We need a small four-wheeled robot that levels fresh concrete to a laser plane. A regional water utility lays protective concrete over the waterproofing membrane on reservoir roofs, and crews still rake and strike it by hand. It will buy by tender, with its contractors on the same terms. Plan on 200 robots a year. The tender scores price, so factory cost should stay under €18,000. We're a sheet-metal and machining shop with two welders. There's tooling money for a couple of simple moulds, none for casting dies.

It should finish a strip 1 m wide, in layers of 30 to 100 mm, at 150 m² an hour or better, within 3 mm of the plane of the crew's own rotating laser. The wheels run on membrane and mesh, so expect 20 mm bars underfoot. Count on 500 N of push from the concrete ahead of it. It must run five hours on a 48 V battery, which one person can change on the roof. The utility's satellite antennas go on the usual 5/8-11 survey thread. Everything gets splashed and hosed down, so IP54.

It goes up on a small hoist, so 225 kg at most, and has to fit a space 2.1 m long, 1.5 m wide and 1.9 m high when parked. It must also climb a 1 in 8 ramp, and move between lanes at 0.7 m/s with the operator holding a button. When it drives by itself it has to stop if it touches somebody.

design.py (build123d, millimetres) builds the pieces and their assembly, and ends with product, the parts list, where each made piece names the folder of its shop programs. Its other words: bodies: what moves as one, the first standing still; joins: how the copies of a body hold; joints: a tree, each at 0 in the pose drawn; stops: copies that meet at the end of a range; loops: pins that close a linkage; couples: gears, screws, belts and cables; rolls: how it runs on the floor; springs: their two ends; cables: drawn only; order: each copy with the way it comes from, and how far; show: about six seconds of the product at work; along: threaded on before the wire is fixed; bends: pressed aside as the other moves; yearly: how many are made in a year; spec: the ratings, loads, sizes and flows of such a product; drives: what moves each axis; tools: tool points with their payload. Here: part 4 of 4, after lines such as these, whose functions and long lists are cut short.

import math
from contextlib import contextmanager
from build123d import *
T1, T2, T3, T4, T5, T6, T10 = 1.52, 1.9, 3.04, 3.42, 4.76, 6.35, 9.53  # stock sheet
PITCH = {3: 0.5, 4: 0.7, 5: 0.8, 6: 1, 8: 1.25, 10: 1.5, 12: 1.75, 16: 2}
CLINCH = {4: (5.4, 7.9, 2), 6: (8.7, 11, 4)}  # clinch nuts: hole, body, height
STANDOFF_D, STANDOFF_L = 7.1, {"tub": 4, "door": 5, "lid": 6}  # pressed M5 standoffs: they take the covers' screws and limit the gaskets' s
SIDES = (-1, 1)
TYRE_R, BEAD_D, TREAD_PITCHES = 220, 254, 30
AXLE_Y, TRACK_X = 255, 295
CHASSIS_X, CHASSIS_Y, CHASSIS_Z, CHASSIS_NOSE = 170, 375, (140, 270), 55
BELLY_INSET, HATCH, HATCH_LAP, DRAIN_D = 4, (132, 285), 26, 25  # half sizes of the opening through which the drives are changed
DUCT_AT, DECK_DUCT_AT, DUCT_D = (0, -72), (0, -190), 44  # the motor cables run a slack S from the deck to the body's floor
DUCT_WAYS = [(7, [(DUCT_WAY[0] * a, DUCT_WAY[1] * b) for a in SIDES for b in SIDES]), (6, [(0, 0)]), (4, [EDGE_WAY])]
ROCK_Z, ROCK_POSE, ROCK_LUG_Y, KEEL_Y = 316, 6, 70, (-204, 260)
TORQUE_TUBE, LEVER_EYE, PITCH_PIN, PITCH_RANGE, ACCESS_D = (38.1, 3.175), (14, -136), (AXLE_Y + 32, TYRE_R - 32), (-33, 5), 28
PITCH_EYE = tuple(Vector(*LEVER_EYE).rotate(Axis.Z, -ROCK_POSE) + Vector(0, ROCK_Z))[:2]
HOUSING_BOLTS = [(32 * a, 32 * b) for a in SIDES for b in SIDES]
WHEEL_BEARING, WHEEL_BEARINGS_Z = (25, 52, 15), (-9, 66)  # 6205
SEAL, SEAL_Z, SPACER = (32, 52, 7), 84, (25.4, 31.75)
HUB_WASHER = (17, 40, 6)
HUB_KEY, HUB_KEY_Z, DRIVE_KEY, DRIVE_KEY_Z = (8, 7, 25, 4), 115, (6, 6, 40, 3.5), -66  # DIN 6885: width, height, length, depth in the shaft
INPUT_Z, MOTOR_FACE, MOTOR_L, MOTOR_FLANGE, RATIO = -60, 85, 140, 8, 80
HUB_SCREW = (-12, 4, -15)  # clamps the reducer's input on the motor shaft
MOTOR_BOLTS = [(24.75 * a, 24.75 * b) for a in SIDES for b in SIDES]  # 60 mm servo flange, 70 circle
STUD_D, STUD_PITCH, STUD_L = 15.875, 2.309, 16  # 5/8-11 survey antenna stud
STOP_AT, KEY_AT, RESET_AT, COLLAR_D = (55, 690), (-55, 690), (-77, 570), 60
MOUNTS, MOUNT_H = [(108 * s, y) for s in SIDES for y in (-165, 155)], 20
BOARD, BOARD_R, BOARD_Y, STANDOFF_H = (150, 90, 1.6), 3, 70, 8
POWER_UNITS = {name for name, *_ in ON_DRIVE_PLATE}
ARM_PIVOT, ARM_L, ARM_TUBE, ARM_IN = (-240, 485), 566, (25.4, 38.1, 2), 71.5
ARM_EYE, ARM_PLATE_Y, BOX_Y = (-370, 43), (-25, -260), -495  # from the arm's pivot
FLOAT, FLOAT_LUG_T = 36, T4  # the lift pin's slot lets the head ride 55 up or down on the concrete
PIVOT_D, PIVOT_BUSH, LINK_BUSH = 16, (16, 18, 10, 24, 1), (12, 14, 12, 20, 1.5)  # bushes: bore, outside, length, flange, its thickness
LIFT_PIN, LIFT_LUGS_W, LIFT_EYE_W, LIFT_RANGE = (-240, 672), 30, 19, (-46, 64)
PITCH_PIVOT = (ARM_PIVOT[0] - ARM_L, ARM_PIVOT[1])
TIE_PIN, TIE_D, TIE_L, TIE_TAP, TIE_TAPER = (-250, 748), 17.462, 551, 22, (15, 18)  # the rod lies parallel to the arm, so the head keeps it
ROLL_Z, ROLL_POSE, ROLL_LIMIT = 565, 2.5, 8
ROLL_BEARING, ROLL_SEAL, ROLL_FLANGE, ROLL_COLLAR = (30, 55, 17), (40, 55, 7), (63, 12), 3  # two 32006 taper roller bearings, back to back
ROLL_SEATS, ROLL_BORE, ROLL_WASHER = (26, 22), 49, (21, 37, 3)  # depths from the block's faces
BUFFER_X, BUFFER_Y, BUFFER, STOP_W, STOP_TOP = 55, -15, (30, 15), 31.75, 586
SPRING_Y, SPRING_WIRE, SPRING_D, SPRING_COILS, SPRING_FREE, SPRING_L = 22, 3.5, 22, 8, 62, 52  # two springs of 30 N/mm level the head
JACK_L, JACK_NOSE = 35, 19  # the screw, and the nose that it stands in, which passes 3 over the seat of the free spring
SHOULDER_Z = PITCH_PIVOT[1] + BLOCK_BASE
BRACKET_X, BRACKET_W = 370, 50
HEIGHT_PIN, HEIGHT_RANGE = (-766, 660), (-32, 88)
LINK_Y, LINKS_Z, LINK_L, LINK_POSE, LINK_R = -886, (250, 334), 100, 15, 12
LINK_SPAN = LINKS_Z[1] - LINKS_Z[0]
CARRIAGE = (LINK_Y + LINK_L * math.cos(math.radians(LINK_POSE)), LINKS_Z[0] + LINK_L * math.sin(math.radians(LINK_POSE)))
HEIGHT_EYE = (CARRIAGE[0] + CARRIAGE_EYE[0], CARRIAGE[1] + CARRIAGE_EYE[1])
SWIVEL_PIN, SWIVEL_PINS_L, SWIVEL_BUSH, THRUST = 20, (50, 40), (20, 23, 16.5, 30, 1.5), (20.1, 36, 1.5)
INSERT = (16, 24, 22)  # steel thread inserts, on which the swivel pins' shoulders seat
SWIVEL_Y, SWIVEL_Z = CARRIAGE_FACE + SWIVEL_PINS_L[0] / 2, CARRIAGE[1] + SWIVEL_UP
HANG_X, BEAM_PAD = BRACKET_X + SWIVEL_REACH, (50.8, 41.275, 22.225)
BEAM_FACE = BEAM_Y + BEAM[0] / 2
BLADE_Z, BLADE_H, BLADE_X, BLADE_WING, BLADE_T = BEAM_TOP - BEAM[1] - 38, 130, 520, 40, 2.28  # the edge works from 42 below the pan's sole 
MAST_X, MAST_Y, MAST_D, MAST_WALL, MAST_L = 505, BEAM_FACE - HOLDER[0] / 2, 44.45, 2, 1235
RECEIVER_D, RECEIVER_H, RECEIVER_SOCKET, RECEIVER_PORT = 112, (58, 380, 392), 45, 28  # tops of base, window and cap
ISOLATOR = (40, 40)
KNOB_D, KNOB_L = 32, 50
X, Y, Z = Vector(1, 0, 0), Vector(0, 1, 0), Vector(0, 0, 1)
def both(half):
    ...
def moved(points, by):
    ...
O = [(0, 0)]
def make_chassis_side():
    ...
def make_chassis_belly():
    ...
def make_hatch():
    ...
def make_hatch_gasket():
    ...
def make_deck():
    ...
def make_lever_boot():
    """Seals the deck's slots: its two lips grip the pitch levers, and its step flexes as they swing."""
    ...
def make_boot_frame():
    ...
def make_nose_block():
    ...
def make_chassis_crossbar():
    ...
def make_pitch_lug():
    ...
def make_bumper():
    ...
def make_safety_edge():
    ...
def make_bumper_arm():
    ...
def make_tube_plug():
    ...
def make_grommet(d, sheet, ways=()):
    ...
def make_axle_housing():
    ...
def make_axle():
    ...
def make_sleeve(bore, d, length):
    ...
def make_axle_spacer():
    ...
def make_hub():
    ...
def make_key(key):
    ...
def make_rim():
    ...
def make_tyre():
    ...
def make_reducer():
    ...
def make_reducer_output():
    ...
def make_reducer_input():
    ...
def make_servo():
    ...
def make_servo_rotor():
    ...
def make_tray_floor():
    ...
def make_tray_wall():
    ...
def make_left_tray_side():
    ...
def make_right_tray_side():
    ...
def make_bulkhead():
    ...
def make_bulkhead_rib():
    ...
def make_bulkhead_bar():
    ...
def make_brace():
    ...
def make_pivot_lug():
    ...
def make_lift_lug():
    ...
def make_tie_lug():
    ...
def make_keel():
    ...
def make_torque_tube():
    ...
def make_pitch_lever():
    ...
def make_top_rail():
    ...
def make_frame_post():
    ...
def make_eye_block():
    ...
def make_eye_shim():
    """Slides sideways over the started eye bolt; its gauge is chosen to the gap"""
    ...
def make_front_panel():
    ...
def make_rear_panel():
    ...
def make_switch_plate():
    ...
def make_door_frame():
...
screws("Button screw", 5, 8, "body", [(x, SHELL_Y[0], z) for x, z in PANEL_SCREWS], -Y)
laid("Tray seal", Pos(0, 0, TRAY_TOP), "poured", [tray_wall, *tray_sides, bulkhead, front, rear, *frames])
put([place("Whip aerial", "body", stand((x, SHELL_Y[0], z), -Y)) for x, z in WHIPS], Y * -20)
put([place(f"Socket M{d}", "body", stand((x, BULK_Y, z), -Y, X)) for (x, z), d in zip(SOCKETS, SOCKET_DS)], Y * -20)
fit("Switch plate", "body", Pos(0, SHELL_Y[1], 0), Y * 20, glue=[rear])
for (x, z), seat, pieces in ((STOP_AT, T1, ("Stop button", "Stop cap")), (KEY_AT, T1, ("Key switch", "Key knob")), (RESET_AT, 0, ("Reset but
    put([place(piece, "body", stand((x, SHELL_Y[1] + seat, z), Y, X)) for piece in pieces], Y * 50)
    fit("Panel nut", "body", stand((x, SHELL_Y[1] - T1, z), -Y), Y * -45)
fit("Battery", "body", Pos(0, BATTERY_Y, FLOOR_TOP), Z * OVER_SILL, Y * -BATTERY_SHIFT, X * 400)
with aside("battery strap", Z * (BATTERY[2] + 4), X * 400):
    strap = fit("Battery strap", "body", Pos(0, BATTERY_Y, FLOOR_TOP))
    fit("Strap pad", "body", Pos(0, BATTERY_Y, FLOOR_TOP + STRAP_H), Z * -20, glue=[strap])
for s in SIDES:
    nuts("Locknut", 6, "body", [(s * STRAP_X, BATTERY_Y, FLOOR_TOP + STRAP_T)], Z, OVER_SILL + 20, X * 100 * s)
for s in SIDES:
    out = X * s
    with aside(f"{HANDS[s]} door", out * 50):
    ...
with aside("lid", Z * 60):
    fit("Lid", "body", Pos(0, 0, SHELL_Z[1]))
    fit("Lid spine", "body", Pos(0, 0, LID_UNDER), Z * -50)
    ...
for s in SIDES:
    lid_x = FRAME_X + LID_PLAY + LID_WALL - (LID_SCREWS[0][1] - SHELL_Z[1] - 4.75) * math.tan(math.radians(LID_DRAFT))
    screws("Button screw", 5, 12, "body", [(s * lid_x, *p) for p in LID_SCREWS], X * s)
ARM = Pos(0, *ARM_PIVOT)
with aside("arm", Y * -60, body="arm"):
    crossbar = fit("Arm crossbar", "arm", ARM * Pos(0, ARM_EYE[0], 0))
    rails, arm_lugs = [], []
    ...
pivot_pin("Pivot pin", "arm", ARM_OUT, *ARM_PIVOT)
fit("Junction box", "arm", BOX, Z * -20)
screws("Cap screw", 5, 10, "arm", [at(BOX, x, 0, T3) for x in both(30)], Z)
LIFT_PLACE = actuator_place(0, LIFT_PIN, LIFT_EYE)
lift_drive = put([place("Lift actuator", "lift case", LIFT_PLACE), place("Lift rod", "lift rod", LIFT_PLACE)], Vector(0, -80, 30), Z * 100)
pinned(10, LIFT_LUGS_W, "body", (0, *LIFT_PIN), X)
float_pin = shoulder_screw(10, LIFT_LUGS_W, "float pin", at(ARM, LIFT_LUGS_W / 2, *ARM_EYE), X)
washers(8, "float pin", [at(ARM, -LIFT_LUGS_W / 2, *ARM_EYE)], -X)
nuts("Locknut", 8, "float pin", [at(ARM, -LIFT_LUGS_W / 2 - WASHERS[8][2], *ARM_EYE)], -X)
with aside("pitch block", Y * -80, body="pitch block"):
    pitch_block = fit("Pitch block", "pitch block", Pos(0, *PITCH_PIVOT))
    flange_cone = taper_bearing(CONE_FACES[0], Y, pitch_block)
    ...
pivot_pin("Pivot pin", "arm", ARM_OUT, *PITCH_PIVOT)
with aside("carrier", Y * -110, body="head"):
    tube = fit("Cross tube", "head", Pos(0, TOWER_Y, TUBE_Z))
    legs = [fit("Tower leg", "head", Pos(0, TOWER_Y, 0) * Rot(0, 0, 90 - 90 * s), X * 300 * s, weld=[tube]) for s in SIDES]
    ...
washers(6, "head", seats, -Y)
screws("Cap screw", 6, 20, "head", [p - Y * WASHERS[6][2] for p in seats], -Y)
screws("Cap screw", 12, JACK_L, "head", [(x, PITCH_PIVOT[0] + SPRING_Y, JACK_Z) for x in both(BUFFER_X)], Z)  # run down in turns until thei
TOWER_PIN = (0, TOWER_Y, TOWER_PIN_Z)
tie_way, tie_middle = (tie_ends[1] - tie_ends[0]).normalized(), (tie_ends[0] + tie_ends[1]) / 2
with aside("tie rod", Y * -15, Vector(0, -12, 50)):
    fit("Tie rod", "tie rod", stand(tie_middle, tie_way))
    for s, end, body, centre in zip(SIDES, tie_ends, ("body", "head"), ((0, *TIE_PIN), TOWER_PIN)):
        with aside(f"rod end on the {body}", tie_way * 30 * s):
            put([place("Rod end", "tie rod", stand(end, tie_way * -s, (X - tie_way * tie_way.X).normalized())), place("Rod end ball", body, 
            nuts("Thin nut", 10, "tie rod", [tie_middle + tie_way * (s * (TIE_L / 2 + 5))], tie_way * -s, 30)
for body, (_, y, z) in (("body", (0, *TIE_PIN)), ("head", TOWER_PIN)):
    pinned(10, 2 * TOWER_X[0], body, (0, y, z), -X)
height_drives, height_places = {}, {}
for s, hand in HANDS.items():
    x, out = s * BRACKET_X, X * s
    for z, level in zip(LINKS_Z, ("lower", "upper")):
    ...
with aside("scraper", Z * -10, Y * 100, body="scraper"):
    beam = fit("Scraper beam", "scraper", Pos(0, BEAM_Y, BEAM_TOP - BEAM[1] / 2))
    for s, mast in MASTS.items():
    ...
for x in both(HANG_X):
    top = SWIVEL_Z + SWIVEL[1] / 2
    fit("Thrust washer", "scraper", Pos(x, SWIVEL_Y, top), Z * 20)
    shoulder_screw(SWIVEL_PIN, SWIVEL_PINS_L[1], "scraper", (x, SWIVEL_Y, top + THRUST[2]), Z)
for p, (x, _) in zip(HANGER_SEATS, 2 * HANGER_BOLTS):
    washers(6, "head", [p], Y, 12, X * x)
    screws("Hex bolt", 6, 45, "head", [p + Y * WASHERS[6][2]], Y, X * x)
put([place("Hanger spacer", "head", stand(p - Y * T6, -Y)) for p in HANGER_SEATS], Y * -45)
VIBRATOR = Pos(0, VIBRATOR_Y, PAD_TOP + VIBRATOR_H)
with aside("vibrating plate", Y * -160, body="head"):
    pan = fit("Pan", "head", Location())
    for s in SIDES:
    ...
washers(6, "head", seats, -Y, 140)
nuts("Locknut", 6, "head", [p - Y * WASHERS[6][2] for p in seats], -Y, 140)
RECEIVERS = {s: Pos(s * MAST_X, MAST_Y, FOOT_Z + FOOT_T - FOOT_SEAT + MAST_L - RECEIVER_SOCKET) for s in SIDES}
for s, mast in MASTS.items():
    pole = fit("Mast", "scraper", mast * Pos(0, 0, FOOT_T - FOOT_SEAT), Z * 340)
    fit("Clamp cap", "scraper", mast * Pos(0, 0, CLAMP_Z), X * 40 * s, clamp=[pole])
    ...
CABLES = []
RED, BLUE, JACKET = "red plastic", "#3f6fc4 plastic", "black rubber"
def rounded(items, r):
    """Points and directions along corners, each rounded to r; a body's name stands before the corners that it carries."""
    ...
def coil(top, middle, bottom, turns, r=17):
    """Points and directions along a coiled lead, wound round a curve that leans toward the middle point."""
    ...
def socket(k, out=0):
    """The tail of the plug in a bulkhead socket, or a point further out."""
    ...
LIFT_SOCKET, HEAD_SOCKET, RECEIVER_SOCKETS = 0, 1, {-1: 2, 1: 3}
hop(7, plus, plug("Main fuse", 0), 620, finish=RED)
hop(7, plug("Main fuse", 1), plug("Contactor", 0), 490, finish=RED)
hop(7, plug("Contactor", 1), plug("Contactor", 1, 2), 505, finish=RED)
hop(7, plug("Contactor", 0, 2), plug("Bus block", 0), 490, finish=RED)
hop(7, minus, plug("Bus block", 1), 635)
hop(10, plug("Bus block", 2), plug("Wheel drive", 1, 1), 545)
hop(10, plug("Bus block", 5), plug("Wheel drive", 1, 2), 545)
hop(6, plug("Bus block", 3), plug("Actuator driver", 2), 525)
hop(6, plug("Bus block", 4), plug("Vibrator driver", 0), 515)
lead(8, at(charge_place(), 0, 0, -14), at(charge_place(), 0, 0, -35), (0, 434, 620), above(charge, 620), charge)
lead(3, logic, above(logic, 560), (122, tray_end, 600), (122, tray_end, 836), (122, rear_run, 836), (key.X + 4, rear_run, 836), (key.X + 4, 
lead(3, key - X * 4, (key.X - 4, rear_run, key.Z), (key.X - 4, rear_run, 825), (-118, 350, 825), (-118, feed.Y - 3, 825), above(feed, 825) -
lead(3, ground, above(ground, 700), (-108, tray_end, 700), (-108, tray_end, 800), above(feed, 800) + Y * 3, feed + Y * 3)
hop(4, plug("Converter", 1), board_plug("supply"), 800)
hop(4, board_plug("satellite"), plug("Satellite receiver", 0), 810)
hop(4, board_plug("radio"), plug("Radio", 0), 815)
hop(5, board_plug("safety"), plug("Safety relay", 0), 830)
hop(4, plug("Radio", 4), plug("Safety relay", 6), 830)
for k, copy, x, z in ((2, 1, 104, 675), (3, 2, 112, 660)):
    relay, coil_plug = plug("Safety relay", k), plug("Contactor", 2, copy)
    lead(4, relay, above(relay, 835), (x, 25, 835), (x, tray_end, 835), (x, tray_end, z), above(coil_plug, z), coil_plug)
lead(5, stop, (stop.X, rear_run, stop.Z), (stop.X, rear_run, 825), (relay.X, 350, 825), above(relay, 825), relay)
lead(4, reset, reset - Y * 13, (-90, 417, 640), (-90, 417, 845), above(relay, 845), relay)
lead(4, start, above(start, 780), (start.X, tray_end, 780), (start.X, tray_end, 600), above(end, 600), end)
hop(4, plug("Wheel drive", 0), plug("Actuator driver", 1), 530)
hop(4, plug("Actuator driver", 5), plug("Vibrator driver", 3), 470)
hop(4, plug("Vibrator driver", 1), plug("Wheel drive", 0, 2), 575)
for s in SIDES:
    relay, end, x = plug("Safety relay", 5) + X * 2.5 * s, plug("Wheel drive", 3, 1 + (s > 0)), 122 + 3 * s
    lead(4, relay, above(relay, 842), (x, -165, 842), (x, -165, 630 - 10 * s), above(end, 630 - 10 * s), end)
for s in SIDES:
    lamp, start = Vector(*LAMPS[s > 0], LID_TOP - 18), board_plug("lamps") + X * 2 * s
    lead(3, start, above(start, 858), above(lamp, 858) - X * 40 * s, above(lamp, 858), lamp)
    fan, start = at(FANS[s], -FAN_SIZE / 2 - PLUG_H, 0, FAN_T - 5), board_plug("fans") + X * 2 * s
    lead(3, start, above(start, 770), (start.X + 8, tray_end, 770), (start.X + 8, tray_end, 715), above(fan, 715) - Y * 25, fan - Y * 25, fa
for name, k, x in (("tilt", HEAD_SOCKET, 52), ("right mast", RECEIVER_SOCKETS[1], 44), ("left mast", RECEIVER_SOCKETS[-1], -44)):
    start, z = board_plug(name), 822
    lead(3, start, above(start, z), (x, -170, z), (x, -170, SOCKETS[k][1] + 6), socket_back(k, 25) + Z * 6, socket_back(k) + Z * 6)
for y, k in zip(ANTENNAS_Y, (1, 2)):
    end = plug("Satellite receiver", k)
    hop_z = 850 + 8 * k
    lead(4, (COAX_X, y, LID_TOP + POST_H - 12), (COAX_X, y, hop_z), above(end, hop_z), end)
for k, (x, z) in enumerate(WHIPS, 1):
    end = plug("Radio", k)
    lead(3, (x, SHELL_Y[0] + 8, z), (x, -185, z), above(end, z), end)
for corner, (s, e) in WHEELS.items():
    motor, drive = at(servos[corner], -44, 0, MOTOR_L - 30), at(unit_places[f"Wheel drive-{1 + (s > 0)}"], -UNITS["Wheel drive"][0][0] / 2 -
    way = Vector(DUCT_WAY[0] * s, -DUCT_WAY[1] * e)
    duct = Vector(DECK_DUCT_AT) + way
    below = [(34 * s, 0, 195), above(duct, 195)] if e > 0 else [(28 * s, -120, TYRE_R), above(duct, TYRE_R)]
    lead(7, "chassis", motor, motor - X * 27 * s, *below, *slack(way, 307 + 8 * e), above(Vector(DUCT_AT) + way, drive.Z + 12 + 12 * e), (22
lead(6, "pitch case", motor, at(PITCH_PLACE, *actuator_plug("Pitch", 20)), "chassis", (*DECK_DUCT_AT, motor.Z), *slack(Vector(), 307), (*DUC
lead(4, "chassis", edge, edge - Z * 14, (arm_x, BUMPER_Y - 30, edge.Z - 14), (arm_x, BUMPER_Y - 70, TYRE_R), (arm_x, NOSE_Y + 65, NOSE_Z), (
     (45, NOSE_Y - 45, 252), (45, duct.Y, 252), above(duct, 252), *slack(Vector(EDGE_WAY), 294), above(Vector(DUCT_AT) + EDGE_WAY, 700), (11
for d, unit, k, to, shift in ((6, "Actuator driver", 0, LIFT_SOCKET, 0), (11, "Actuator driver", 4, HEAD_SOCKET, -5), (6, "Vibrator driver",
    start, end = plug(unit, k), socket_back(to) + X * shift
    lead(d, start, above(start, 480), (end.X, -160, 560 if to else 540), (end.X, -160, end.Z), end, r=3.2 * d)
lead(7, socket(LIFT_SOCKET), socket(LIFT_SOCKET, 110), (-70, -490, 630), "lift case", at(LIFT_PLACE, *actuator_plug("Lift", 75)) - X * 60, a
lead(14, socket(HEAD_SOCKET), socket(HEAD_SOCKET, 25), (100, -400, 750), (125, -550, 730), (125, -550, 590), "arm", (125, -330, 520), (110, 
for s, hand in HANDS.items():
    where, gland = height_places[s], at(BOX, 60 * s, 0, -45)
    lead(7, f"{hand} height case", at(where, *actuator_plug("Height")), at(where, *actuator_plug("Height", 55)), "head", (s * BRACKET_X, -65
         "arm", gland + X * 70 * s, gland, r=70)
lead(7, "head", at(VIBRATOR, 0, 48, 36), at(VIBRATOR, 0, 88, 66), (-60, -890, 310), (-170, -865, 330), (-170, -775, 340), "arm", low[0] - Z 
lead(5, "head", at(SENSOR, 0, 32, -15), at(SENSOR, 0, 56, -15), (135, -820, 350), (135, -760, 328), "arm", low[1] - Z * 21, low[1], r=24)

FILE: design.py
for s, top, middle, bottom, turns in ((-1, (-322, -735, 1190), (-315, -690, 900), (-305, -600, 660), 24), (1, (630, -730, 1190), (590, -650, 860), (345, -600, 550), 30)):
    port, end = at(RECEIVERS[s], 110, 0, RECEIVER_PORT), RECEIVER_SOCKETS[s]
    (first, into), *turning, (last, onward) = coil(top, middle, bottom, turns)
    head = rounded(("scraper", port, port + X * 85, first - into * 22 + (25 + 25 * s, 0, 110), first - into * 22, first), 45)
    tail = rounded(("scraper", last, last + onward * 35, "arm", (230 * s, -570, 470), (85 * s, -440, 535), "body", socket(end, 70), socket(end)), 45)
    CABLES.append({"d": 5, "finish": JACKET, "through": head + [["scraper", spot("scraper", p), heading("scraper", way)] for p, way in turning] + tail})

# ---------------------------------------------------------------- the product

PINK, DARK, GREY, BLACK = "#f78fb8 paint", "#45494e paint", "#6b7480 paint", "black plastic"
STEEL, SHEET, SHAFT, ALU, ALU_SHEET = "mild steel S235", "steel DC01", "steel C45", "aluminium 6061-T6", "aluminium 5052-H32"
MADE = {
    (STEEL, DARK): ["Chassis belly", "Chassis side", "Deck", "Boot frame", "Nose block", "Bumper arm", "Tray floor", "Bulkhead", "Bulkhead rib", "Bulkhead bar", "Brace", "Pitch lug", "Keel", "Torque tube", "Pitch lever",
                    "Tie lug", "Pivot lug", "Lift lug", "Frame post", "Eye block", "Top rail", "Battery stop", "Battery strap"],
    (SHEET, DARK): ["Tray wall", "Left tray side", "Right tray side", "Sensor cover"],
    (SHEET, PINK): ["Front panel", "Rear panel", "Lid rim"],
    (STEEL, PINK): ["Door frame", "Arm crossbar", "Arm lug", "Arm rail", "Arm eye", "Arm plate", "Box plate"],
    (SHAFT, "zinc steel"): ["Axle", "Hub", "Pivot pin", "Rock pin", "Roll shaft"],
    (STEEL, "zinc steel"): ["Axle spacer", "Eye shim", "Rod end spacer", "Spring seat"],
    ("spring steel", "zinc steel"): ["Left roll spring", "Right roll spring"],
    (ALU, "aluminium"): ["Axle housing", "Antenna post", "Swivel", "Slotted swivel", "Beam sleeve", "Clamp cap", "Door rib"],
    (ALU, "black aluminium"): ["Hanger spacer"],
    (ALU, PINK): ["Pitch block", "Cross tube", "Stop block"],
    (ALU, "#d9569b paint"): ["Tie rod"],
    (ALU, DARK): ["Link", "Carriage block", "Scraper beam", "Beam pad", "Mast holder", "Mast foot", "Clamp saddle", "Pad rib", "Hanger bar", "Hanger end"],
    (ALU, GREY): ["Mast"],
    (ALU_SHEET, PINK): ["Door", "Tower leg", "Tower web", "Lower shelf", "Upper shelf", "Inner cheek", "Outer cheek", "Bracket web", "Foot plate"],
    (ALU_SHEET, DARK): ["Hatch", "Carriage cheek", "Pan", "Pan end", "Vibrator pad", "Hanger upright", "Hanger gusset"],
    (ALU_SHEET, "aluminium"): ["Drive plate", "Control tray", "Lid spine", "Switch plate"],
    ("structural steel S355", DARK): ["Blade", "Chassis crossbar", "Bumper"],
    ("ASA", PINK): ["Lid"],
    ("foam", "black rubber"): ["Door gasket", "Hatch gasket"],
    ("rubber EPDM", "black rubber"): ["Lever boot"],
    ("FR4", "green"): ["Control board"],
}


def bought(name, material, finish, grams, *threads):
    return {"bought": name, "material": material, "finish": finish, "grams": grams, **({"threads": list(threads)} if threads else {})}


def tapped_at(d, points, start, end):
    return [thread(d, PITCH[d], (*p, start), (*p, end)) for p in points]


WHEEL = "wheel: 3.00-10 tubeless all-terrain tyre on a 2.15-10 steel rim"
REDUCER = "right-angle planetary gearbox 80:1, 18 mm hollow output, 60 mm servo flange"
SERVO = "servo motor 48 V 200 W 3000 rpm 0.64 N m, with encoder and spring-applied brake, IP65"
LIFT = "linear actuator 48 V 120 W 2500 N, lead screw, Hall encoder, holding brake, limit switches, IP66"
PITCHER = "linear actuator 48 V 150 W 4000 N 20 mm/s, brushless, ball screw, encoder, holding brake, limit switches, IP66"
HEIGHT = "linear actuator 48 V 60 W 1000 N, brushless, ball screw, encoder, holding brake, limit switches, IP66"
SHAKER = "vibration motor 48 V 100 W 3000 rpm 1 kN, brushless, IP66"
RECEIVER = "360 degree laser receiver 24 V 3 W, CAN with terminator, IP67"
ANTENNA, LAMP = "GNSS survey antenna, 5/8-11 mount", "dome signal lamp 24 V 2 W LED, M22"
STOP, KEY, ROD_END = "emergency stop button 22 mm, two NC contacts", "key switch 22 mm 60 V 10 A", "rod end bearing ISO 12240-4 K, M10"
TAPER = "taper roller bearing 32006 X, 30 x 55 x 17"
NECK = thread(22, 1.5, (0, 0, 0), (0, 0, -14), True)
UNIT_NAMES = {
    "Wheel drive": ("dual servo drive 48 V 2 x 15 A, CAN in and out, with brake outputs, safe torque off and safely limited speed", 750), "Actuator driver": ("four-axis driver for brushed and brushless motors 48 V 4 x 8 A, CAN in and out, with four brake outputs", 560),
    "Vibrator driver": ("brushless motor driver 48 V 8 A, CAN in and out", 240), "Contactor": ("DC contactor 60 V 100 A with precharge and mirror contact, 24 V coil", 380),
    "Main fuse": ("fuse holder with 60 A main fuse and 5 A logic fuse, 58 V", 110), "Bus block": ("fused distribution block 58 V, 2 x 30 A and 2 x 15 A, with return bar", 260),
    "Converter": ("DC-DC converter 48 V to 24 V 100 W", 330), "Safety relay": ("configurable safety relay 24 V for four two-channel inputs, with enable, monitored reset, contactor feedback, three safe outputs and status outputs", 280),
    "Satellite receiver": ("dual-antenna GNSS receiver 24 V 3 W", 170), "Radio": ("remote control radio with two stop and two hold-to-run contacts, and cellular modem, 24 V 4 W", 160),
}
BOUGHT = {
    "Tyre": bought(WHEEL, "rubber", "#504e4a rubber", 2600), "Rim": bought(WHEEL, "steel", "#565b62 paint", 2200),
    "Reducer": bought(REDUCER, "aluminium", "grey paint", 1900, *tapped_at(8, HOUSING_BOLTS, 0, -18),
                      *[thread(4, 0.7, (MOTOR_FACE, y, z), (MOTOR_FACE - 12, y, z)) for y, z in moved(MOTOR_BOLTS, (0, INPUT_Z))]),
    "Reducer input": bought(REDUCER, "steel", "steel", 200, thread(4, 0.7, (HUB_SCREW[0], -0.5, HUB_SCREW[2]), (HUB_SCREW[0], -12, HUB_SCREW[2]))), "Reducer output": bought(REDUCER, "steel", "steel", 500),
    "Servo": bought(SERVO, "aluminium", "black paint", 1150), "Servo rotor": bought(SERVO, "steel", "steel", 350),
    "Shaft seal": bought("double-lip shaft seal 32 x 52 x 7", "rubber NBR", "black rubber", 16),
    "Roll cone": bought(TAPER, "steel", "steel", 115), "Roll cup": bought(TAPER, "steel", "steel", 55), "Roll seal": bought("double-lip shaft seal 40 x 55 x 7", "rubber NBR", "black rubber", 15),
    "Roll washer": {"bought": "ISO7089 M20"}, "Roll cap": bought("rubber-covered steel grease cap 55", "rubber NBR", "black rubber", 35),
    "Thread insert": bought("key-locking thread insert M16, outside M24 x 1.5, 22 long", "stainless steel", "steel", 42,
                            thread(INSERT[1], 1.5, (0, 0, 0), (0, 0, -INSERT[2]), True), *tapped_at(INSERT[0], O, 0, -INSERT[2])),
    "Safety edge": bought("self-adhesive pressure-sensitive safety edge 20 x 30, 4 mm to switch, 18 mm overtravel, four-wire, 24 V, IP67", "rubber EPDM", "black rubber", 280),
    "Hub key": bought("parallel key DIN 6885 A 8 x 7 x 25", "steel", "steel", 10), "Drive key": bought("parallel key DIN 6885 A 6 x 6 x 40", "steel", "steel", 11),
    **{f"{name} grommet": bought(f"split six-way cable grommet 44, 4 x 7, 1 x 6 and 1 x 4, for {t:.0f} mm sheet", "rubber EPDM", "black rubber", 14) for name, t in (("Deck", T2), ("Floor", T3))},
    "Lid seal": bought("self-adhesive closed-cell EPDM foam tape 12 x 4.8", "foam", "black rubber", 17), "Tray seal": bought("neutral-cure silicone sealant, 6 x 3 bead", "silicone", "black rubber", 60),
    "Strap pad": bought("self-adhesive firm closed-cell EPDM foam tape 38 x 6", "foam", "black rubber", 10),
    "Sealing washer": bought("steel-backed EPDM sealing washer M4", "rubber EPDM", "black rubber", 0.3),
    "Tube plug": bought("ribbed tube plug 19 x 19", "LDPE", BLACK, 3),
    "Bearing nut": bought("self-locking bearing nut GUK 20 x 1.5", "steel", "zinc steel", 30, thread(20, 1.5, (0, 0, 0), (0, 0, 9.6))),
    "Drain valve": bought("one-way drain grommet 25", "rubber EPDM", "black rubber", 5), "Blanking plug": bought("rubber blanking grommet 28", "rubber EPDM", "black rubber", 7),
    "Hub washer": bought("heavy washer DIN 7349 17 x 40 x 6", "steel", "zinc steel", 48),
    "Pivot bush": bought("flanged polymer plain bush 16 x 18 x 10", "acetal (POM)", "grey plastic", 1), "Link bush": bought("flanged polymer plain bush 12 x 14 x 12", "acetal (POM)", "grey plastic", 1),
    "Swivel bush": bought("flanged polymer plain bush 20 x 23 x 16.5", "acetal (POM)", "grey plastic", 3), "Thrust washer": bought("polymer thrust washer 20 x 36 x 1.5", "acetal (POM)", "grey plastic", 1.5),
    "Charge socket": bought("charging socket 60 V 20 A with cap, IP65", "PA6", BLACK, 90, NECK),
    "Panel nut": bought("panel nut M22 x 1.5", "PA6", BLACK, 3, thread(22, 1.5, (0, 0, 0), (0, 0, 6))),
    "Plate mount": bought("rubber mount 25 x 20 M6, two tapped ends", "rubber NR", "black rubber", 25, *tapped_at(6, O, 0, 8), *tapped_at(6, O, MOUNT_H, MOUNT_H - 8)),
    "Plate isolator": bought("rubber mount 40 x 40 M8, male and female, 40 Shore A", "rubber NR", "black rubber", 95, thread(8, 1.25, (0, 0, 0), (0, 0, -12), True),
                             *tapped_at(8, O, ISOLATOR[1], ISOLATOR[1] - 12)),
    "Roll buffer": bought("polyurethane buffer 30 x 15 M8, 90 Shore A", "TPU", "black rubber", 28, thread(8, 1.25, (0, 0, 0), (0, 0, -12), True)),
    **{f"Clinch nut M{d}": {"bought": f"CLINCH M{d}"} for d in CLINCH}, "Vibrator stud": {"bought": "STUD M8x30"}, "Mount stud": {"bought": "STUD M6x10"}, "Strap stud": {"bought": "STUD M6x15"},
    "Isolator stud": {"bought": "ROD M8x35"}, "Standoff": {"bought": "STANDOFF M3x8"}, "Cable gland": {"bought": "GLAND M12"},
    "Battery": bought("lithium battery pack 48 V 40 Ah, cased, with handles, BMS protection and thermistor", "steel", "#27364d paint", 16000),
    **{name: bought(text, "aluminium", "#30343a paint" if "riv" in name else "#c9c7bd plastic", grams, *tapped_at(4, [] if name in POWER_UNITS else unit_screws(name), 0, 9))
       for name, (text, grams) in UNIT_NAMES.items()},
    "Lifting eye": bought("lifting eye bolt DIN 580 M12", "steel", "#e8a22c paint", 170, thread(12, 1.75, (0, 0, 0), (0, 0, -20), True)),
    "Whip aerial": bought("whip aerial, stud mount", "TPE", BLACK, 15, thread(6, 1, (0, 0, 0), (0, 0, -8), True)),
    **{f"Socket M{d}": bought(f"keyed circular socket M{d} with its plug, {ways} ways, 60 V 10 A, IP67", "zinc", "nickel", grams, thread(d, 1.5, (0, 0, 0), (0, 0, -14), True))
       for d, ways, grams in ((20, 5, 70), (24, 12, 95), (28, 31, 130))},
    "Stop button": bought(STOP, "PA6", "yellow plastic", 50, NECK), "Stop cap": bought(STOP, "PA6", "red plastic", 15),
    "Key switch": bought(KEY, "PA6", "yellow plastic", 50, NECK), "Key knob": bought(KEY, "zinc", "chrome", 25),
    "Reset button": bought("push button 22 mm 24 V, one NO contact, IP65", "PA6", BLACK, 35, NECK),
    "Fan": bought("fan 140 x 25, 24 V 4 W, with plug", "PBT-GF30", BLACK, 180),
    "Vent hood": bought("louvred fan filter hood 148 x 148, IP54", "ABS", "#f59ac0 plastic", 150),
    "Antenna base": bought(ANTENNA, "aluminium", "#8a5560 paint", 330, thread(STUD_D, STUD_PITCH, (0, 0, 0), (0, 0, STUD_L + 3))), "Antenna dome": bought(ANTENNA, "ASA", "white plastic", 120),
    "Lamp base": bought(LAMP, "PC", BLACK, 40, NECK), "Lamp dome": bought(LAMP, "PC", "white plastic", 25),
    "Junction box": bought("sealed junction box with five keyed sockets and brass inserts, IP67", "PC", BLACK, 320, *tapped_at(5, [(x, 0) for x in both(30)], 0, -10)),
    "Tilt sensor": bought("two-axis tilt sensor 24 V 1 W, gyro-aided, CAN with terminator, IP67", "aluminium", "black paint", 110),
    "Lift actuator": bought(LIFT, "aluminium", "aluminium", 2500), "Lift rod": bought(LIFT, "stainless steel", "chrome", 500),
    "Pitch actuator": bought(PITCHER, "aluminium", "aluminium", 2200), "Pitch rod": bought(PITCHER, "stainless steel", "chrome", 380),
    "Height actuator": bought(HEIGHT, "aluminium", "#c4c4c2 paint", 1050), "Height rod": bought(HEIGHT, "stainless steel", "chrome", 250),
    "Rod end": bought(ROD_END, "steel", "zinc steel", 45, thread(10, 1.5, (0, 0, 18), (0, 0, 48), True)), "Rod end ball": bought(ROD_END, "steel", "chrome", 15),
    "Vibrator": bought(SHAKER, "aluminium", "#d9534a paint", 1200), "Vibrator rotor": bought(SHAKER, "steel", "steel", 900), "Vibrator cover": bought(SHAKER, "aluminium", "aluminium", 90),
    "Receiver base": bought(RECEIVER, "aluminium", "aluminium", 650, thread(8, 1.25, (-RECEIVER_D / 2 + 3, 0, RECEIVER_PORT), (-MAST_D / 2, 0, RECEIVER_PORT))),
    "Receiver window": bought(RECEIVER, "PC", "#8f1428 plastic", 500), "Receiver cap": bought(RECEIVER, "aluminium", "aluminium", 600),
    "Star knob": bought("star knob DIN 6336 32, with M8 x 50 steel stud", "PA6", BLACK, 32, thread(8, 1.25, (0, 0, 0), (0, 0, -KNOB_L), True)),
    "Clamp lever": bought("adjustable clamp lever M8 x 50", "zinc", "black paint", 70, thread(8, 1.25, (0, 0, 0), (0, 0, 50), True)),
}


def joint(name, kind, on, moves, point, axis, **more):
    return {"name": name, "type": kind, "on": on, "moves": moves, "at": spot(moves, point), "axis": heading(moves, axis), **more}


def loop(first, second, point, axis, **more):
    return {"between": [first, second], "at": spot(second, point), "axis": heading(second, axis), **more}


joints, loops, couples, drives, stops = [], [], [], [], []
for corner, (s, e) in WHEELS.items():
    wheel, rotor, parts = f"{corner} wheel", f"{corner} rotor", wheel_parts[corner]
    joints += [joint(wheel, "hinge", "chassis", wheel, (s * (CHASSIS_X + 36), e * AXLE_Y, TYRE_R), -X), joint(rotor, "hinge", "chassis", rotor, at(servos[corner], 0, 0, 50), Y)]
    couples.append({"follows": rotor, "drive": wheel, "ratio": RATIO, "between": parts["gears"], "unit": True})
    drives.append({"joint": wheel, "by": parts["motor"], "rated": 45, "peak": 120, "speed": 213, "brake": True})
joints += [
    joint("body pitch", "hinge", "chassis", "body", (0, 0, ROCK_Z), X),
    joint("pitch swing", "hinge", "chassis", "pitch case", (0, *PITCH_PIN), X),
    joint("pitch", "slide", "pitch case", "pitch rod", at(PITCH_PLACE, 0, 0, 150), along(PITCH_PLACE), range=list(PITCH_RANGE)),
    joint("arm", "hinge", "body", "arm", (0, *ARM_PIVOT), -X),
    joint("lift swing", "hinge", "body", "lift case", (0, *LIFT_PIN), X),
    joint("lift", "slide", "lift case", "lift rod", at(LIFT_PLACE, 0, 0, 200), along(LIFT_PLACE), range=list(LIFT_RANGE), after={"float.slide": 0}),
    # In a pass the lift runs on until its pin stands in the middle of the slot, and the pan carries the head. The slot takes out the chassis' heave; its pitch is taken out by the pitch
    # actuator, led by the tilt sensor, at up to 8.4 deg/s: an axle that meets a 20 mm bar asks 5.2 deg/s at a pass's 100 mm/s, and 7.8 at the speed limit
    joint("float", "turn-slide", "arm", "float pin", at(ARM, 0, *ARM_EYE), -Y, about=list(X), range={"slide": [0, FLOAT]}, after={"lift": 0}, holds_by="load"),
    joint("tie rod", "ball", "body", "tie rod", (0, *TIE_PIN), tie_way),
    joint("head pitch", "hinge", "arm", "pitch block", (0, *PITCH_PIVOT), X),
    joint("head roll", "hinge", "pitch block", "head", (0, PITCH_PIVOT[0], ROLL_Z), Y, range=[ROLL_POSE - ROLL_LIMIT, ROLL_POSE + ROLL_LIMIT], holds_by="load"),
    joint("vibrator", "hinge", "head", "vibrator rotor", VIBRATOR.position, X),
]
loops += [loop("body", "pitch rod", (0, *PITCH_EYE), X), loop("lift rod", "float pin", at(ARM, 0, *ARM_EYE), X), loop("tie rod", "head", TOWER_PIN, X, type="ball")]
stops += [{"joint": "head roll", "at": ROLL_POSE + s * ROLL_LIMIT, "between": [f"Stop block-{1 + (s > 0)}", f"Roll buffer-{1 + (s > 0)}"]} for s in SIDES]
stops += [{"joint": "float.slide", "at": end, "between": [float_pin, arm_lugs[1]]} for end in (0, FLOAT)]
springs = [{"copy": f"{hand.title()} roll spring-1", "from": ["pitch block", spot("pitch block", (s * BUFFER_X, PITCH_PIVOT[0] + SPRING_Y, SHOULDER_Z))],
            "to": ["head", spot("pitch block", (s * BUFFER_X, PITCH_PIVOT[0] + SPRING_Y, SHOULDER_Z + spring_length(s)))]} for s, hand in HANDS.items()]
drives += [{"joint": "lift", "by": lift_drive, "rated": 2500, "peak": 3500, "speed": 20, "brake": True},
           {"joint": "pitch", "by": pitch_drive, "rated": 4000, "peak": 5000, "speed": 20, "brake": True},
           {"joint": "vibrator", "by": vibrator[:2], "rated": 0.32, "peak": 0.9, "speed": 18000}]
for s, hand in HANDS.items():
    x, carriage, where = s * BRACKET_X, f"{hand} carriage", height_places[s]
    joints += [
        joint(f"{hand} lower link", "hinge", "head", f"{hand} lower link", (x, LINK_Y, LINKS_Z[0]), X),
        joint(f"{hand} upper link", "hinge", "head", f"{hand} upper link", (x, LINK_Y, LINKS_Z[1]), X),
        joint(carriage, "hinge", f"{hand} lower link", carriage, (x, *CARRIAGE), X),
        joint(f"{hand} height swing", "hinge", "head", f"{hand} height case", (x, *HEIGHT_PIN), X),
        joint(f"{hand} height", "slide", f"{hand} height case", f"{hand} height rod", at(where, 0, 0, 200), along(where), range=list(HEIGHT_RANGE)),
        joint(f"{hand} swivel", "hinge", carriage, f"{hand} swivel", (x, SWIVEL_Y, SWIVEL_Z), Y),
    ]
    loops += [loop(f"{hand} upper link", carriage, (x, CARRIAGE[0], CARRIAGE[1] + LINK_SPAN), X), loop(f"{hand} height rod", carriage, (x, *HEIGHT_EYE), X)]
    drives.append({"joint": f"{hand} height", "by": height_drives[s], "rated": 1000, "peak": 1400, "speed": 35, "brake": True})
joints.append(joint("scraper", "hinge", "left swivel", "scraper", (-HANG_X, SWIVEL_Y, SWIVEL_Z), Z))
loops += [loop("right swivel", "scraper", (HANG_X, SWIVEL_Y, SWIVEL_Z + z), Z, type="slot", along=heading("scraper", X)) for z in both(8)]

def copies(piece, shape):
    return [where * shape for where in PLACES[piece]]


if __name__ == "__main__":
    assembly = Compound(children=[
        *copies("Chassis belly", make_chassis_belly()),  # Chassis belly
        *copies("Standoff M5x4", make_sleeve(5, STANDOFF_D, STANDOFF_L["tub"])),  # Standoff M5x4
        *copies("Clinch nut M6", make_clinch_nut(6)),  # Clinch nut M6
        *copies("Chassis side", make_chassis_side()),  # Chassis side
        *copies("Chassis crossbar", make_chassis_crossbar()),  # Chassis crossbar
        *copies("Pitch lug", make_pitch_lug()),  # Pitch lug
        *copies("Deck", make_deck()),  # Deck
        *copies("Deck grommet", make_grommet(DUCT_D, T2, DUCT_WAYS)),  # Deck grommet
        *copies("Lever boot", make_lever_boot()),  # Lever boot
        *copies("Boot frame", make_boot_frame()),  # Boot frame
        *copies("Nose block", make_nose_block()),  # Nose block
        *copies("Cap screw M6x60", make_screw("Cap screw", 6, 60)),  # Cap screw M6x60
        *copies("Bumper", make_bumper()),  # Bumper
        *copies("Bumper arm", make_bumper_arm()),  # Bumper arm
        *copies("Tube plug", make_tube_plug()),  # Tube plug
        *copies("Safety edge", make_safety_edge()),  # Safety edge
        *copies("Hex bolt M8x25", make_screw("Hex bolt", 8, 25)),  # Hex bolt M8x25
        *copies("Locknut M8", make_nut("Locknut", 8)),  # Locknut M8
        *copies("Pitch actuator", make_actuator("Pitch")),  # Pitch actuator
        *copies("Pitch rod", make_actuator_rod("Pitch")),  # Pitch rod
        *copies("Shoulder screw 10x30", make_shoulder_screw(10, 30)),  # Shoulder screw 10x30
        *copies("Reducer", make_reducer()),  # Reducer
        *copies("Reducer input", make_reducer_input()),  # Reducer input
        *copies("Reducer output", make_reducer_output()),  # Reducer output
        *copies("Servo", make_servo()),  # Servo
        *copies("Servo rotor", make_servo_rotor()),  # Servo rotor
        *copies("Cap screw M4x12", make_screw("Cap screw", 4, 12)),  # Cap screw M4x12
        *copies("Cap screw M4x16", make_screw("Cap screw", 4, 16)),  # Cap screw M4x16
        *copies("Axle housing", make_axle_housing()),  # Axle housing
        *copies("Bearing 6205 inner", make_ring(WHEEL_BEARING, False)),  # Bearing 6205 inner
        *copies("Bearing 6205 outer", make_ring(WHEEL_BEARING, True)),  # Bearing 6205 outer
        *copies("Shaft seal", make_seal(SEAL)),  # Shaft seal
        *copies("Axle", make_axle()),  # Axle
        *copies("Axle spacer", make_axle_spacer()),  # Axle spacer
        *copies("Bearing nut", make_bearing_nut()),  # Bearing nut
        *copies("Drive key", make_key(DRIVE_KEY)),  # Drive key
        *copies("Hub key", make_key(HUB_KEY)),  # Hub key
        *copies("Cap screw M8x30", make_screw("Cap screw", 8, 30)),  # Cap screw M8x30
        *copies("Cap screw M6x20", make_screw("Cap screw", 6, 20)),  # Cap screw M6x20
        *copies("Hub", make_hub()),  # Hub
        *copies("Hub washer", make_sleeve(*HUB_WASHER)),  # Hub washer
        *copies("Locknut M16", make_nut("Locknut", 16)),  # Locknut M16
        *copies("Rim", make_rim()),  # Rim
        *copies("Tyre", make_tyre()),  # Tyre
        *copies("Hex bolt M8x16", make_screw("Hex bolt", 8, 16)),  # Hex bolt M8x16
        *copies("Tray floor", make_tray_floor()),  # Tray floor
        *copies("Mount stud", make_clinch_stud(10)),  # Mount stud
        *copies("Strap stud", make_clinch_stud(15)),  # Strap stud
        *copies("Torque tube", make_torque_tube()),  # Torque tube
        *copies("Pitch lever", make_pitch_lever()),  # Pitch lever
        *copies("Keel", make_keel()),  # Keel
        *copies("Tray wall", make_tray_wall()),  # Tray wall
        *copies("Left tray side", make_left_tray_side()),  # Left tray side
        *copies("Right tray side", make_right_tray_side()),  # Right tray side
        *copies("Bulkhead", make_bulkhead()),  # Bulkhead
        *copies("Bulkhead bar", make_bulkhead_bar()),  # Bulkhead bar
        *copies("Bulkhead rib", make_bulkhead_rib()),  # Bulkhead rib
        *copies("Brace", make_brace()),  # Brace
        *copies("Pivot lug", make_pivot_lug()),  # Pivot lug
        *copies("Tie lug", make_tie_lug()),  # Tie lug
        *copies("Lift lug", make_lift_lug()),  # Lift lug
        *copies("Battery stop", make_battery_stop()),  # Battery stop
        *copies("Frame post", make_frame_post()),  # Frame post
        *copies("Eye block", make_eye_block()),  # Eye block
        *copies("Top rail", make_top_rail()),  # Top rail
        *copies("Pivot bush", make_bush(PIVOT_BUSH)),  # Pivot bush
        *copies("Floor grommet", make_grommet(DUCT_D, T3, DUCT_WAYS)),  # Floor grommet
        *copies("Rock pin", make_rock_pin()),  # Rock pin
        *copies("Washer M12", make_sleeve(*WASHERS[12])),  # Washer M12
        *copies("Locknut M12", make_nut("Locknut", 12)),  # Locknut M12
        *copies("Blanking plug", make_grommet(ACCESS_D, T5)),  # Blanking plug
        *copies("Hatch gasket", make_hatch_gasket()),  # Hatch gasket
        *copies("Hatch", make_hatch()),  # Hatch
        *copies("Hex bolt M5x10", make_screw("Hex bolt", 5, 10)),  # Hex bolt M5x10
        *copies("Drain valve", make_grommet(DRAIN_D, T3)),  # Drain valve
        *copies("Charge socket", make_charge_socket()),  # Charge socket
        *copies("Panel nut", make_sleeve(22, 30, 6)),  # Panel nut
        *copies("Plate mount", make_mount(25, MOUNT_H, 6, -8, -8)),  # Plate mount
        *copies("Drive plate", make_drive_plate()),  # Drive plate
        *copies("Clinch nut M4", make_clinch_nut(4)),  # Clinch nut M4
        *copies("Wheel drive", make_unit("Wheel drive")),  # Wheel drive
        *copies("Cap screw M4x10", make_screw("Cap screw", 4, 10)),  # Cap screw M4x10
        *copies("Actuator driver", make_unit("Actuator driver")),  # Actuator driver
        *copies("Vibrator driver", make_unit("Vibrator driver")),  # Vibrator driver
        *copies("Contactor", make_unit("Contactor")),  # Contactor
        *copies("Main fuse", make_unit("Main fuse")),  # Main fuse
        *copies("Bus block", make_unit("Bus block")),  # Bus block
        *copies("Cap screw M6x10", make_screw("Cap screw", 6, 10)),  # Cap screw M6x10
        *copies("Battery", make_battery()),  # Battery
        *copies("Battery strap", make_battery_strap()),  # Battery strap
        *copies("Strap pad", make_strap_pad()),  # Strap pad
        *copies("Locknut M6", make_nut("Locknut", 6)),  # Locknut M6
        *copies("Control tray", make_control_tray()),  # Control tray
        *copies("Standoff", make_sleeve(3, 4.2, STANDOFF_H)),  # Standoff
        *copies("Converter", make_unit("Converter")),  # Converter
        *copies("Safety relay", make_unit("Safety relay")),  # Safety relay
        *copies("Satellite receiver", make_unit("Satellite receiver")),  # Satellite receiver
        *copies("Radio", make_unit("Radio")),  # Radio
        *copies("Control board", make_control_board()),  # Control board
        *copies("Cap screw M3x6", make_screw("Cap screw", 3, 6)),  # Cap screw M3x6
        *copies("Front panel", make_front_panel()),  # Front panel
        *copies("Door frame", make_door_frame()),  # Door frame
        *copies("Rear panel", make_rear_panel()),  # Rear panel
        *copies("Lid rim", make_lid_rim()),  # Lid rim
        *copies("Standoff M5x5", make_sleeve(5, STANDOFF_D, STANDOFF_L["door"])),  # Standoff M5x5
        *copies("Standoff M5x6", make_sleeve(5, STANDOFF_D, STANDOFF_L["lid"])),  # Standoff M5x6
        *copies("Lid seal", make_lid_seal()),  # Lid seal
        *copies("Tray seal", make_tray_seal()),  # Tray seal
        *copies("Lifting eye", make_lifting_eye()),  # Lifting eye
        *copies("Eye shim", make_eye_shim()),  # Eye shim
        *copies("Button screw M5x8", make_screw("Button screw", 5, 8)),  # Button screw M5x8
        *copies("Whip aerial", make_whip()),  # Whip aerial
        *copies("Socket M20", make_socket(20)),  # Socket M20
        *copies("Socket M24", make_socket(24)),  # Socket M24
        *copies("Socket M28", make_socket(28)),  # Socket M28
        *copies("Switch plate", make_switch_plate()),  # Switch plate
        *copies("Stop button", make_panel_body(COLLAR_D, 3, 40)),  # Stop button
        *copies("Stop cap", make_stop_cap()),  # Stop cap
        *copies("Key switch", make_panel_body(COLLAR_D, 3, 40)),  # Key switch
        *copies("Key knob", make_key_knob()),  # Key knob
        *copies("Reset button", make_reset_button()),  # Reset button
        *copies("Door gasket", make_door_gasket()),  # Door gasket
        *copies("Door", make_door()),  # Door
        *copies("Door rib", make_door_rib()),  # Door rib
        *copies("Fan", make_fan()),  # Fan
        *copies("Vent hood", make_vent_hood()),  # Vent hood
        *copies("Sealing washer", make_sleeve(*SEALING_WASHER)),  # Sealing washer
        *copies("Button screw M4x40", make_screw("Button screw", 4, 40)),  # Button screw M4x40
        *copies("Locknut M4", make_nut("Locknut", 4)),  # Locknut M4
        *copies("Button screw M5x10", make_screw("Button screw", 5, 10)),  # Button screw M5x10
        *copies("Lid", make_lid()),  # Lid
        *copies("Lid spine", make_lid_spine()),  # Lid spine
        *copies("Antenna post", make_antenna_post()),  # Antenna post
        *copies("Washer M8", make_sleeve(*WASHERS[8])),  # Washer M8
        *copies("Cap screw M8x20", make_screw("Cap screw", 8, 20)),  # Cap screw M8x20
        *copies("Cable gland", make_gland()),  # Cable gland
        *copies("Thin nut M12", make_nut("Thin nut", 12)),  # Thin nut M12
        *copies("Antenna base", make_antenna_base()),  # Antenna base
        *copies("Antenna dome", make_antenna_dome()),  # Antenna dome
        *copies("Lamp base", make_panel_body(56, 14, 18)),  # Lamp base
        *copies("Lamp dome", make_lamp_dome()),  # Lamp dome
        *copies("Button screw M5x12", make_screw("Button screw", 5, 12)),  # Button screw M5x12
        *copies("Arm crossbar", make_arm_crossbar()),  # Arm crossbar
        *copies("Arm lug", make_arm_lug()),  # Arm lug
        *copies("Arm rail", make_arm_rail()),  # Arm rail
        *copies("Arm eye", make_arm_eye()),  # Arm eye
        *copies("Arm plate", make_arm_plate()),  # Arm plate
        *copies("Box plate", make_box_plate()),  # Box plate
        *copies("Pivot pin", make_pivot_pin()),  # Pivot pin
        *copies("Junction box", make_junction_box()),  # Junction box
        *copies("Cap screw M5x10", make_screw("Cap screw", 5, 10)),  # Cap screw M5x10
        *copies("Lift actuator", make_actuator("Lift")),  # Lift actuator
        *copies("Lift rod", make_actuator_rod("Lift")),  # Lift rod
        *copies("Pitch block", make_pitch_block()),  # Pitch block
        *copies("Roll cone", make_taper_ring(False)),  # Roll cone
        *copies("Roll cup", make_taper_ring(True)),  # Roll cup
        *copies("Roll seal", make_seal(ROLL_SEAL)),  # Roll seal
        *copies("Roll washer", make_sleeve(*ROLL_WASHER)),  # Roll washer
        *copies("Roll cap", make_roll_cap()),  # Roll cap
        *copies("Roll buffer", make_buffer()),  # Roll buffer
        *copies("Button screw M8x12", make_screw("Button screw", 8, 12)),  # Button screw M8x12
        *copies("Left roll spring", make_left_roll_spring()),  # Left roll spring
        *copies("Right roll spring", make_right_roll_spring()),  # Right roll spring
        *copies("Spring seat", make_spring_seat()),  # Spring seat
        *copies("Cross tube", make_cross_tube()),  # Cross tube
        *copies("Tower leg", make_tower_leg()),  # Tower leg
        *copies("Tower web", make_tower_web()),  # Tower web
        *copies("Lower shelf", make_lower_shelf()),  # Lower shelf
        *copies("Upper shelf", make_upper_shelf()),  # Upper shelf
        *copies("Stop block", make_stop_block()),  # Stop block
        *copies("Inner cheek", make_inner_cheek()),  # Inner cheek
        *copies("Bracket web", make_bracket_web()),  # Bracket web
        *copies("Outer cheek", make_outer_cheek()),  # Outer cheek
        *copies("Foot plate", make_foot_plate()),  # Foot plate
        *copies("Roll shaft", make_roll_shaft()),  # Roll shaft
        *copies("Sensor cover", make_sensor_cover()),  # Sensor cover
        *copies("Button screw M6x50", make_screw("Button screw", 6, 50)),  # Button screw M6x50
        *copies("Tilt sensor", make_tilt_sensor()),  # Tilt sensor
        *copies("Cap screw M5x55", make_screw("Cap screw", 5, 55)),  # Cap screw M5x55
        *copies("Locknut M5", make_nut("Locknut", 5)),  # Locknut M5
        *copies("Cap screw M12x35", make_screw("Cap screw", 12, JACK_L)),  # Cap screw M12x35
        *copies("Tie rod", make_tie_rod()),  # Tie rod
        *copies("Rod end", make_rod_end()),  # Rod end
        *copies("Rod end ball", make_rod_end_ball()),  # Rod end ball
        *copies("Thin nut M10", make_nut("Thin nut", 10)),  # Thin nut M10
        *copies("Rod end spacer", make_rod_end_spacer()),  # Rod end spacer
        *copies("Shoulder screw 10x40", make_shoulder_screw(10, 40)),  # Shoulder screw 10x40
        *copies("Link", make_link()),  # Link
        *copies("Link bush", make_bush(LINK_BUSH)),  # Link bush
        *copies("Shoulder screw 12x50", make_shoulder_screw(12, 50)),  # Shoulder screw 12x50
        *copies("Locknut M10", make_nut("Locknut", 10)),  # Locknut M10
        *copies("Carriage block", make_carriage_block()),  # Carriage block
        *copies("Carriage cheek", make_carriage_cheek()),  # Carriage cheek
        *copies("Thread insert", make_thread_insert()),  # Thread insert
        *copies("Height actuator", make_actuator("Height")),  # Height actuator
        *copies("Height rod", make_actuator_rod("Height")),  # Height rod
        *copies("Shoulder screw 10x50", make_shoulder_screw(10, 50)),  # Shoulder screw 10x50
        *copies("Swivel", make_swivel()),  # Swivel
        *copies("Swivel bush", make_bush(SWIVEL_BUSH)),  # Swivel bush
        *copies("Shoulder screw 20x50", make_shoulder_screw(20, 50)),  # Shoulder screw 20x50
        *copies("Slotted swivel", make_slotted_swivel()),  # Slotted swivel
        *copies("Scraper beam", make_scraper_beam()),  # Scraper beam
        *copies("Beam pad", make_beam_pad()),  # Beam pad
        *copies("Mast holder", make_mast_holder()),  # Mast holder
        *copies("Mast foot", make_mast_foot()),  # Mast foot
        *copies("Clamp saddle", make_clamp_saddle()),  # Clamp saddle
        *copies("Blade", make_blade()),  # Blade
        *copies("Beam sleeve", make_beam_sleeve()),  # Beam sleeve
        *copies("Washer M6", make_sleeve(*WASHERS[6])),  # Washer M6
        *copies("Hex bolt M6x65", make_screw("Hex bolt", 6, 65)),  # Hex bolt M6x65
        *copies("Thrust washer", make_sleeve(*THRUST)),  # Thrust washer
        *copies("Shoulder screw 20x40", make_shoulder_screw(20, 40)),  # Shoulder screw 20x40
        *copies("Hex bolt M6x45", make_screw("Hex bolt", 6, 45)),  # Hex bolt M6x45
        *copies("Hanger spacer", make_hanger_spacer()),  # Hanger spacer
        *copies("Pan", make_pan()),  # Pan
        *copies("Pan end", make_pan_end()),  # Pan end
        *copies("Vibrator pad", make_vibrator_pad()),  # Vibrator pad
        *copies("Vibrator stud", make_clinch_stud(30, 8)),  # Vibrator stud
        *copies("Pad rib", make_pad_rib()),  # Pad rib
        *copies("Vibrator", make_vibrator()),  # Vibrator
        *copies("Vibrator rotor", make_vibrator_rotor()),  # Vibrator rotor
        *copies("Vibrator cover", make_vibrator_cover()),  # Vibrator cover
        *copies("Hanger bar", make_hanger_bar()),  # Hanger bar
        *copies("Hanger end", make_hanger_end()),  # Hanger end
        *copies("Hanger upright", make_hanger_upright()),  # Hanger upright
        *copies("Hanger gusset", make_hanger_gusset()),  # Hanger gusset
        *copies("Plate isolator", make_mount(*ISOLATOR, 8, 12, -12)),  # Plate isolator
        *copies("Isolator stud", make_stud()),  # Isolator stud
        *copies("Mast", make_mast()),  # Mast
        *copies("Clamp cap", make_clamp_cap()),  # Clamp cap
        *copies("Star knob", make_star_knob()),  # Star knob
        *copies("Receiver base", make_receiver_base()),  # Receiver base
        *copies("Receiver window", make_receiver_window()),  # Receiver window
        *copies("Receiver cap", make_receiver_cap()),  # Receiver cap
        *copies("Clamp lever", make_clamp_lever()),  # Clamp lever
    ])

product = {
    "name": "Concrete laser screed robot",
    "yearly": 200,
    "pieces": {**{name: {"folder": name.lower().replace(" ", "_"), "material": material, "finish": finish} for (material, finish), names in MADE.items() for name in names}, **BOUGHT, **STANDARD},
    "bodies": BODIES,
    "joins": JOINS,
    "joints": joints,
    "loops": loops,
    "couples": couples,
    "stops": stops,
    "drives": drives,
    "springs": springs,
    "bends": [[boot, lever] for lever in levers],
    "rolls": {"along": [0, 1, 0], "wheels": [[f"{corner} wheel", parts["tyre"]] for corner, parts in wheel_parts.items()]},
    "tools": [{"on": beam, "at": spot("scraper", (0, BEAM_FACE, BLADE_Z)), "payload_kg": 0}],
    "cables": CABLES,
    "order": STEPS[0],
    "show": [
        {"move": {"head roll": ROLL_POSE, "pitch": -19, "lift": 28, "float.slide": 0, "left height": 20, "right height": 20}, "seconds": 1.4},
        {"move": {"lift": 45, "float.slide": FLOAT / 2, "left height": 44, "right height": 44, "vibrator": 1080}, "light": True, "seconds": 0.85},
        {"move": {"roll": 125, "float.slide": FLOAT / 2 + 3, "left height": 40, "right height": 60, "head roll": ROLL_POSE + 1, "vibrator": 3600}, "seconds": 1.25, "steady": True},
        {"move": {"roll": 250, "float.slide": FLOAT / 2, "left height": 52, "right height": 36, "head roll": ROLL_POSE - 1, "vibrator": 6120}, "seconds": 1.25, "steady": True},
        {"move": {"lift": 28, "float.slide": 0, "left height": 24, "right height": 24}, "seconds": 0.85},
        {"move": {"pitch": 0, "lift": 0, "float.slide": 0, "left height": -20, "right height": -20, "head roll": ROLL_POSE}, "seconds": 1.4},
    ],
    "spec": {
        "grams": 175000, "volts": 48, "run_hours": 5,
        "watts": 385, "ip": 54,
        "loads": [{"on": "Blade-1", "newtons": 500, "way": [0, -1, 0], "at": spot("scraper", (0, BEAM_FACE, BLADE_Z + 30))}],  # the roll of concrete ahead of the blade, estimated
    },
}
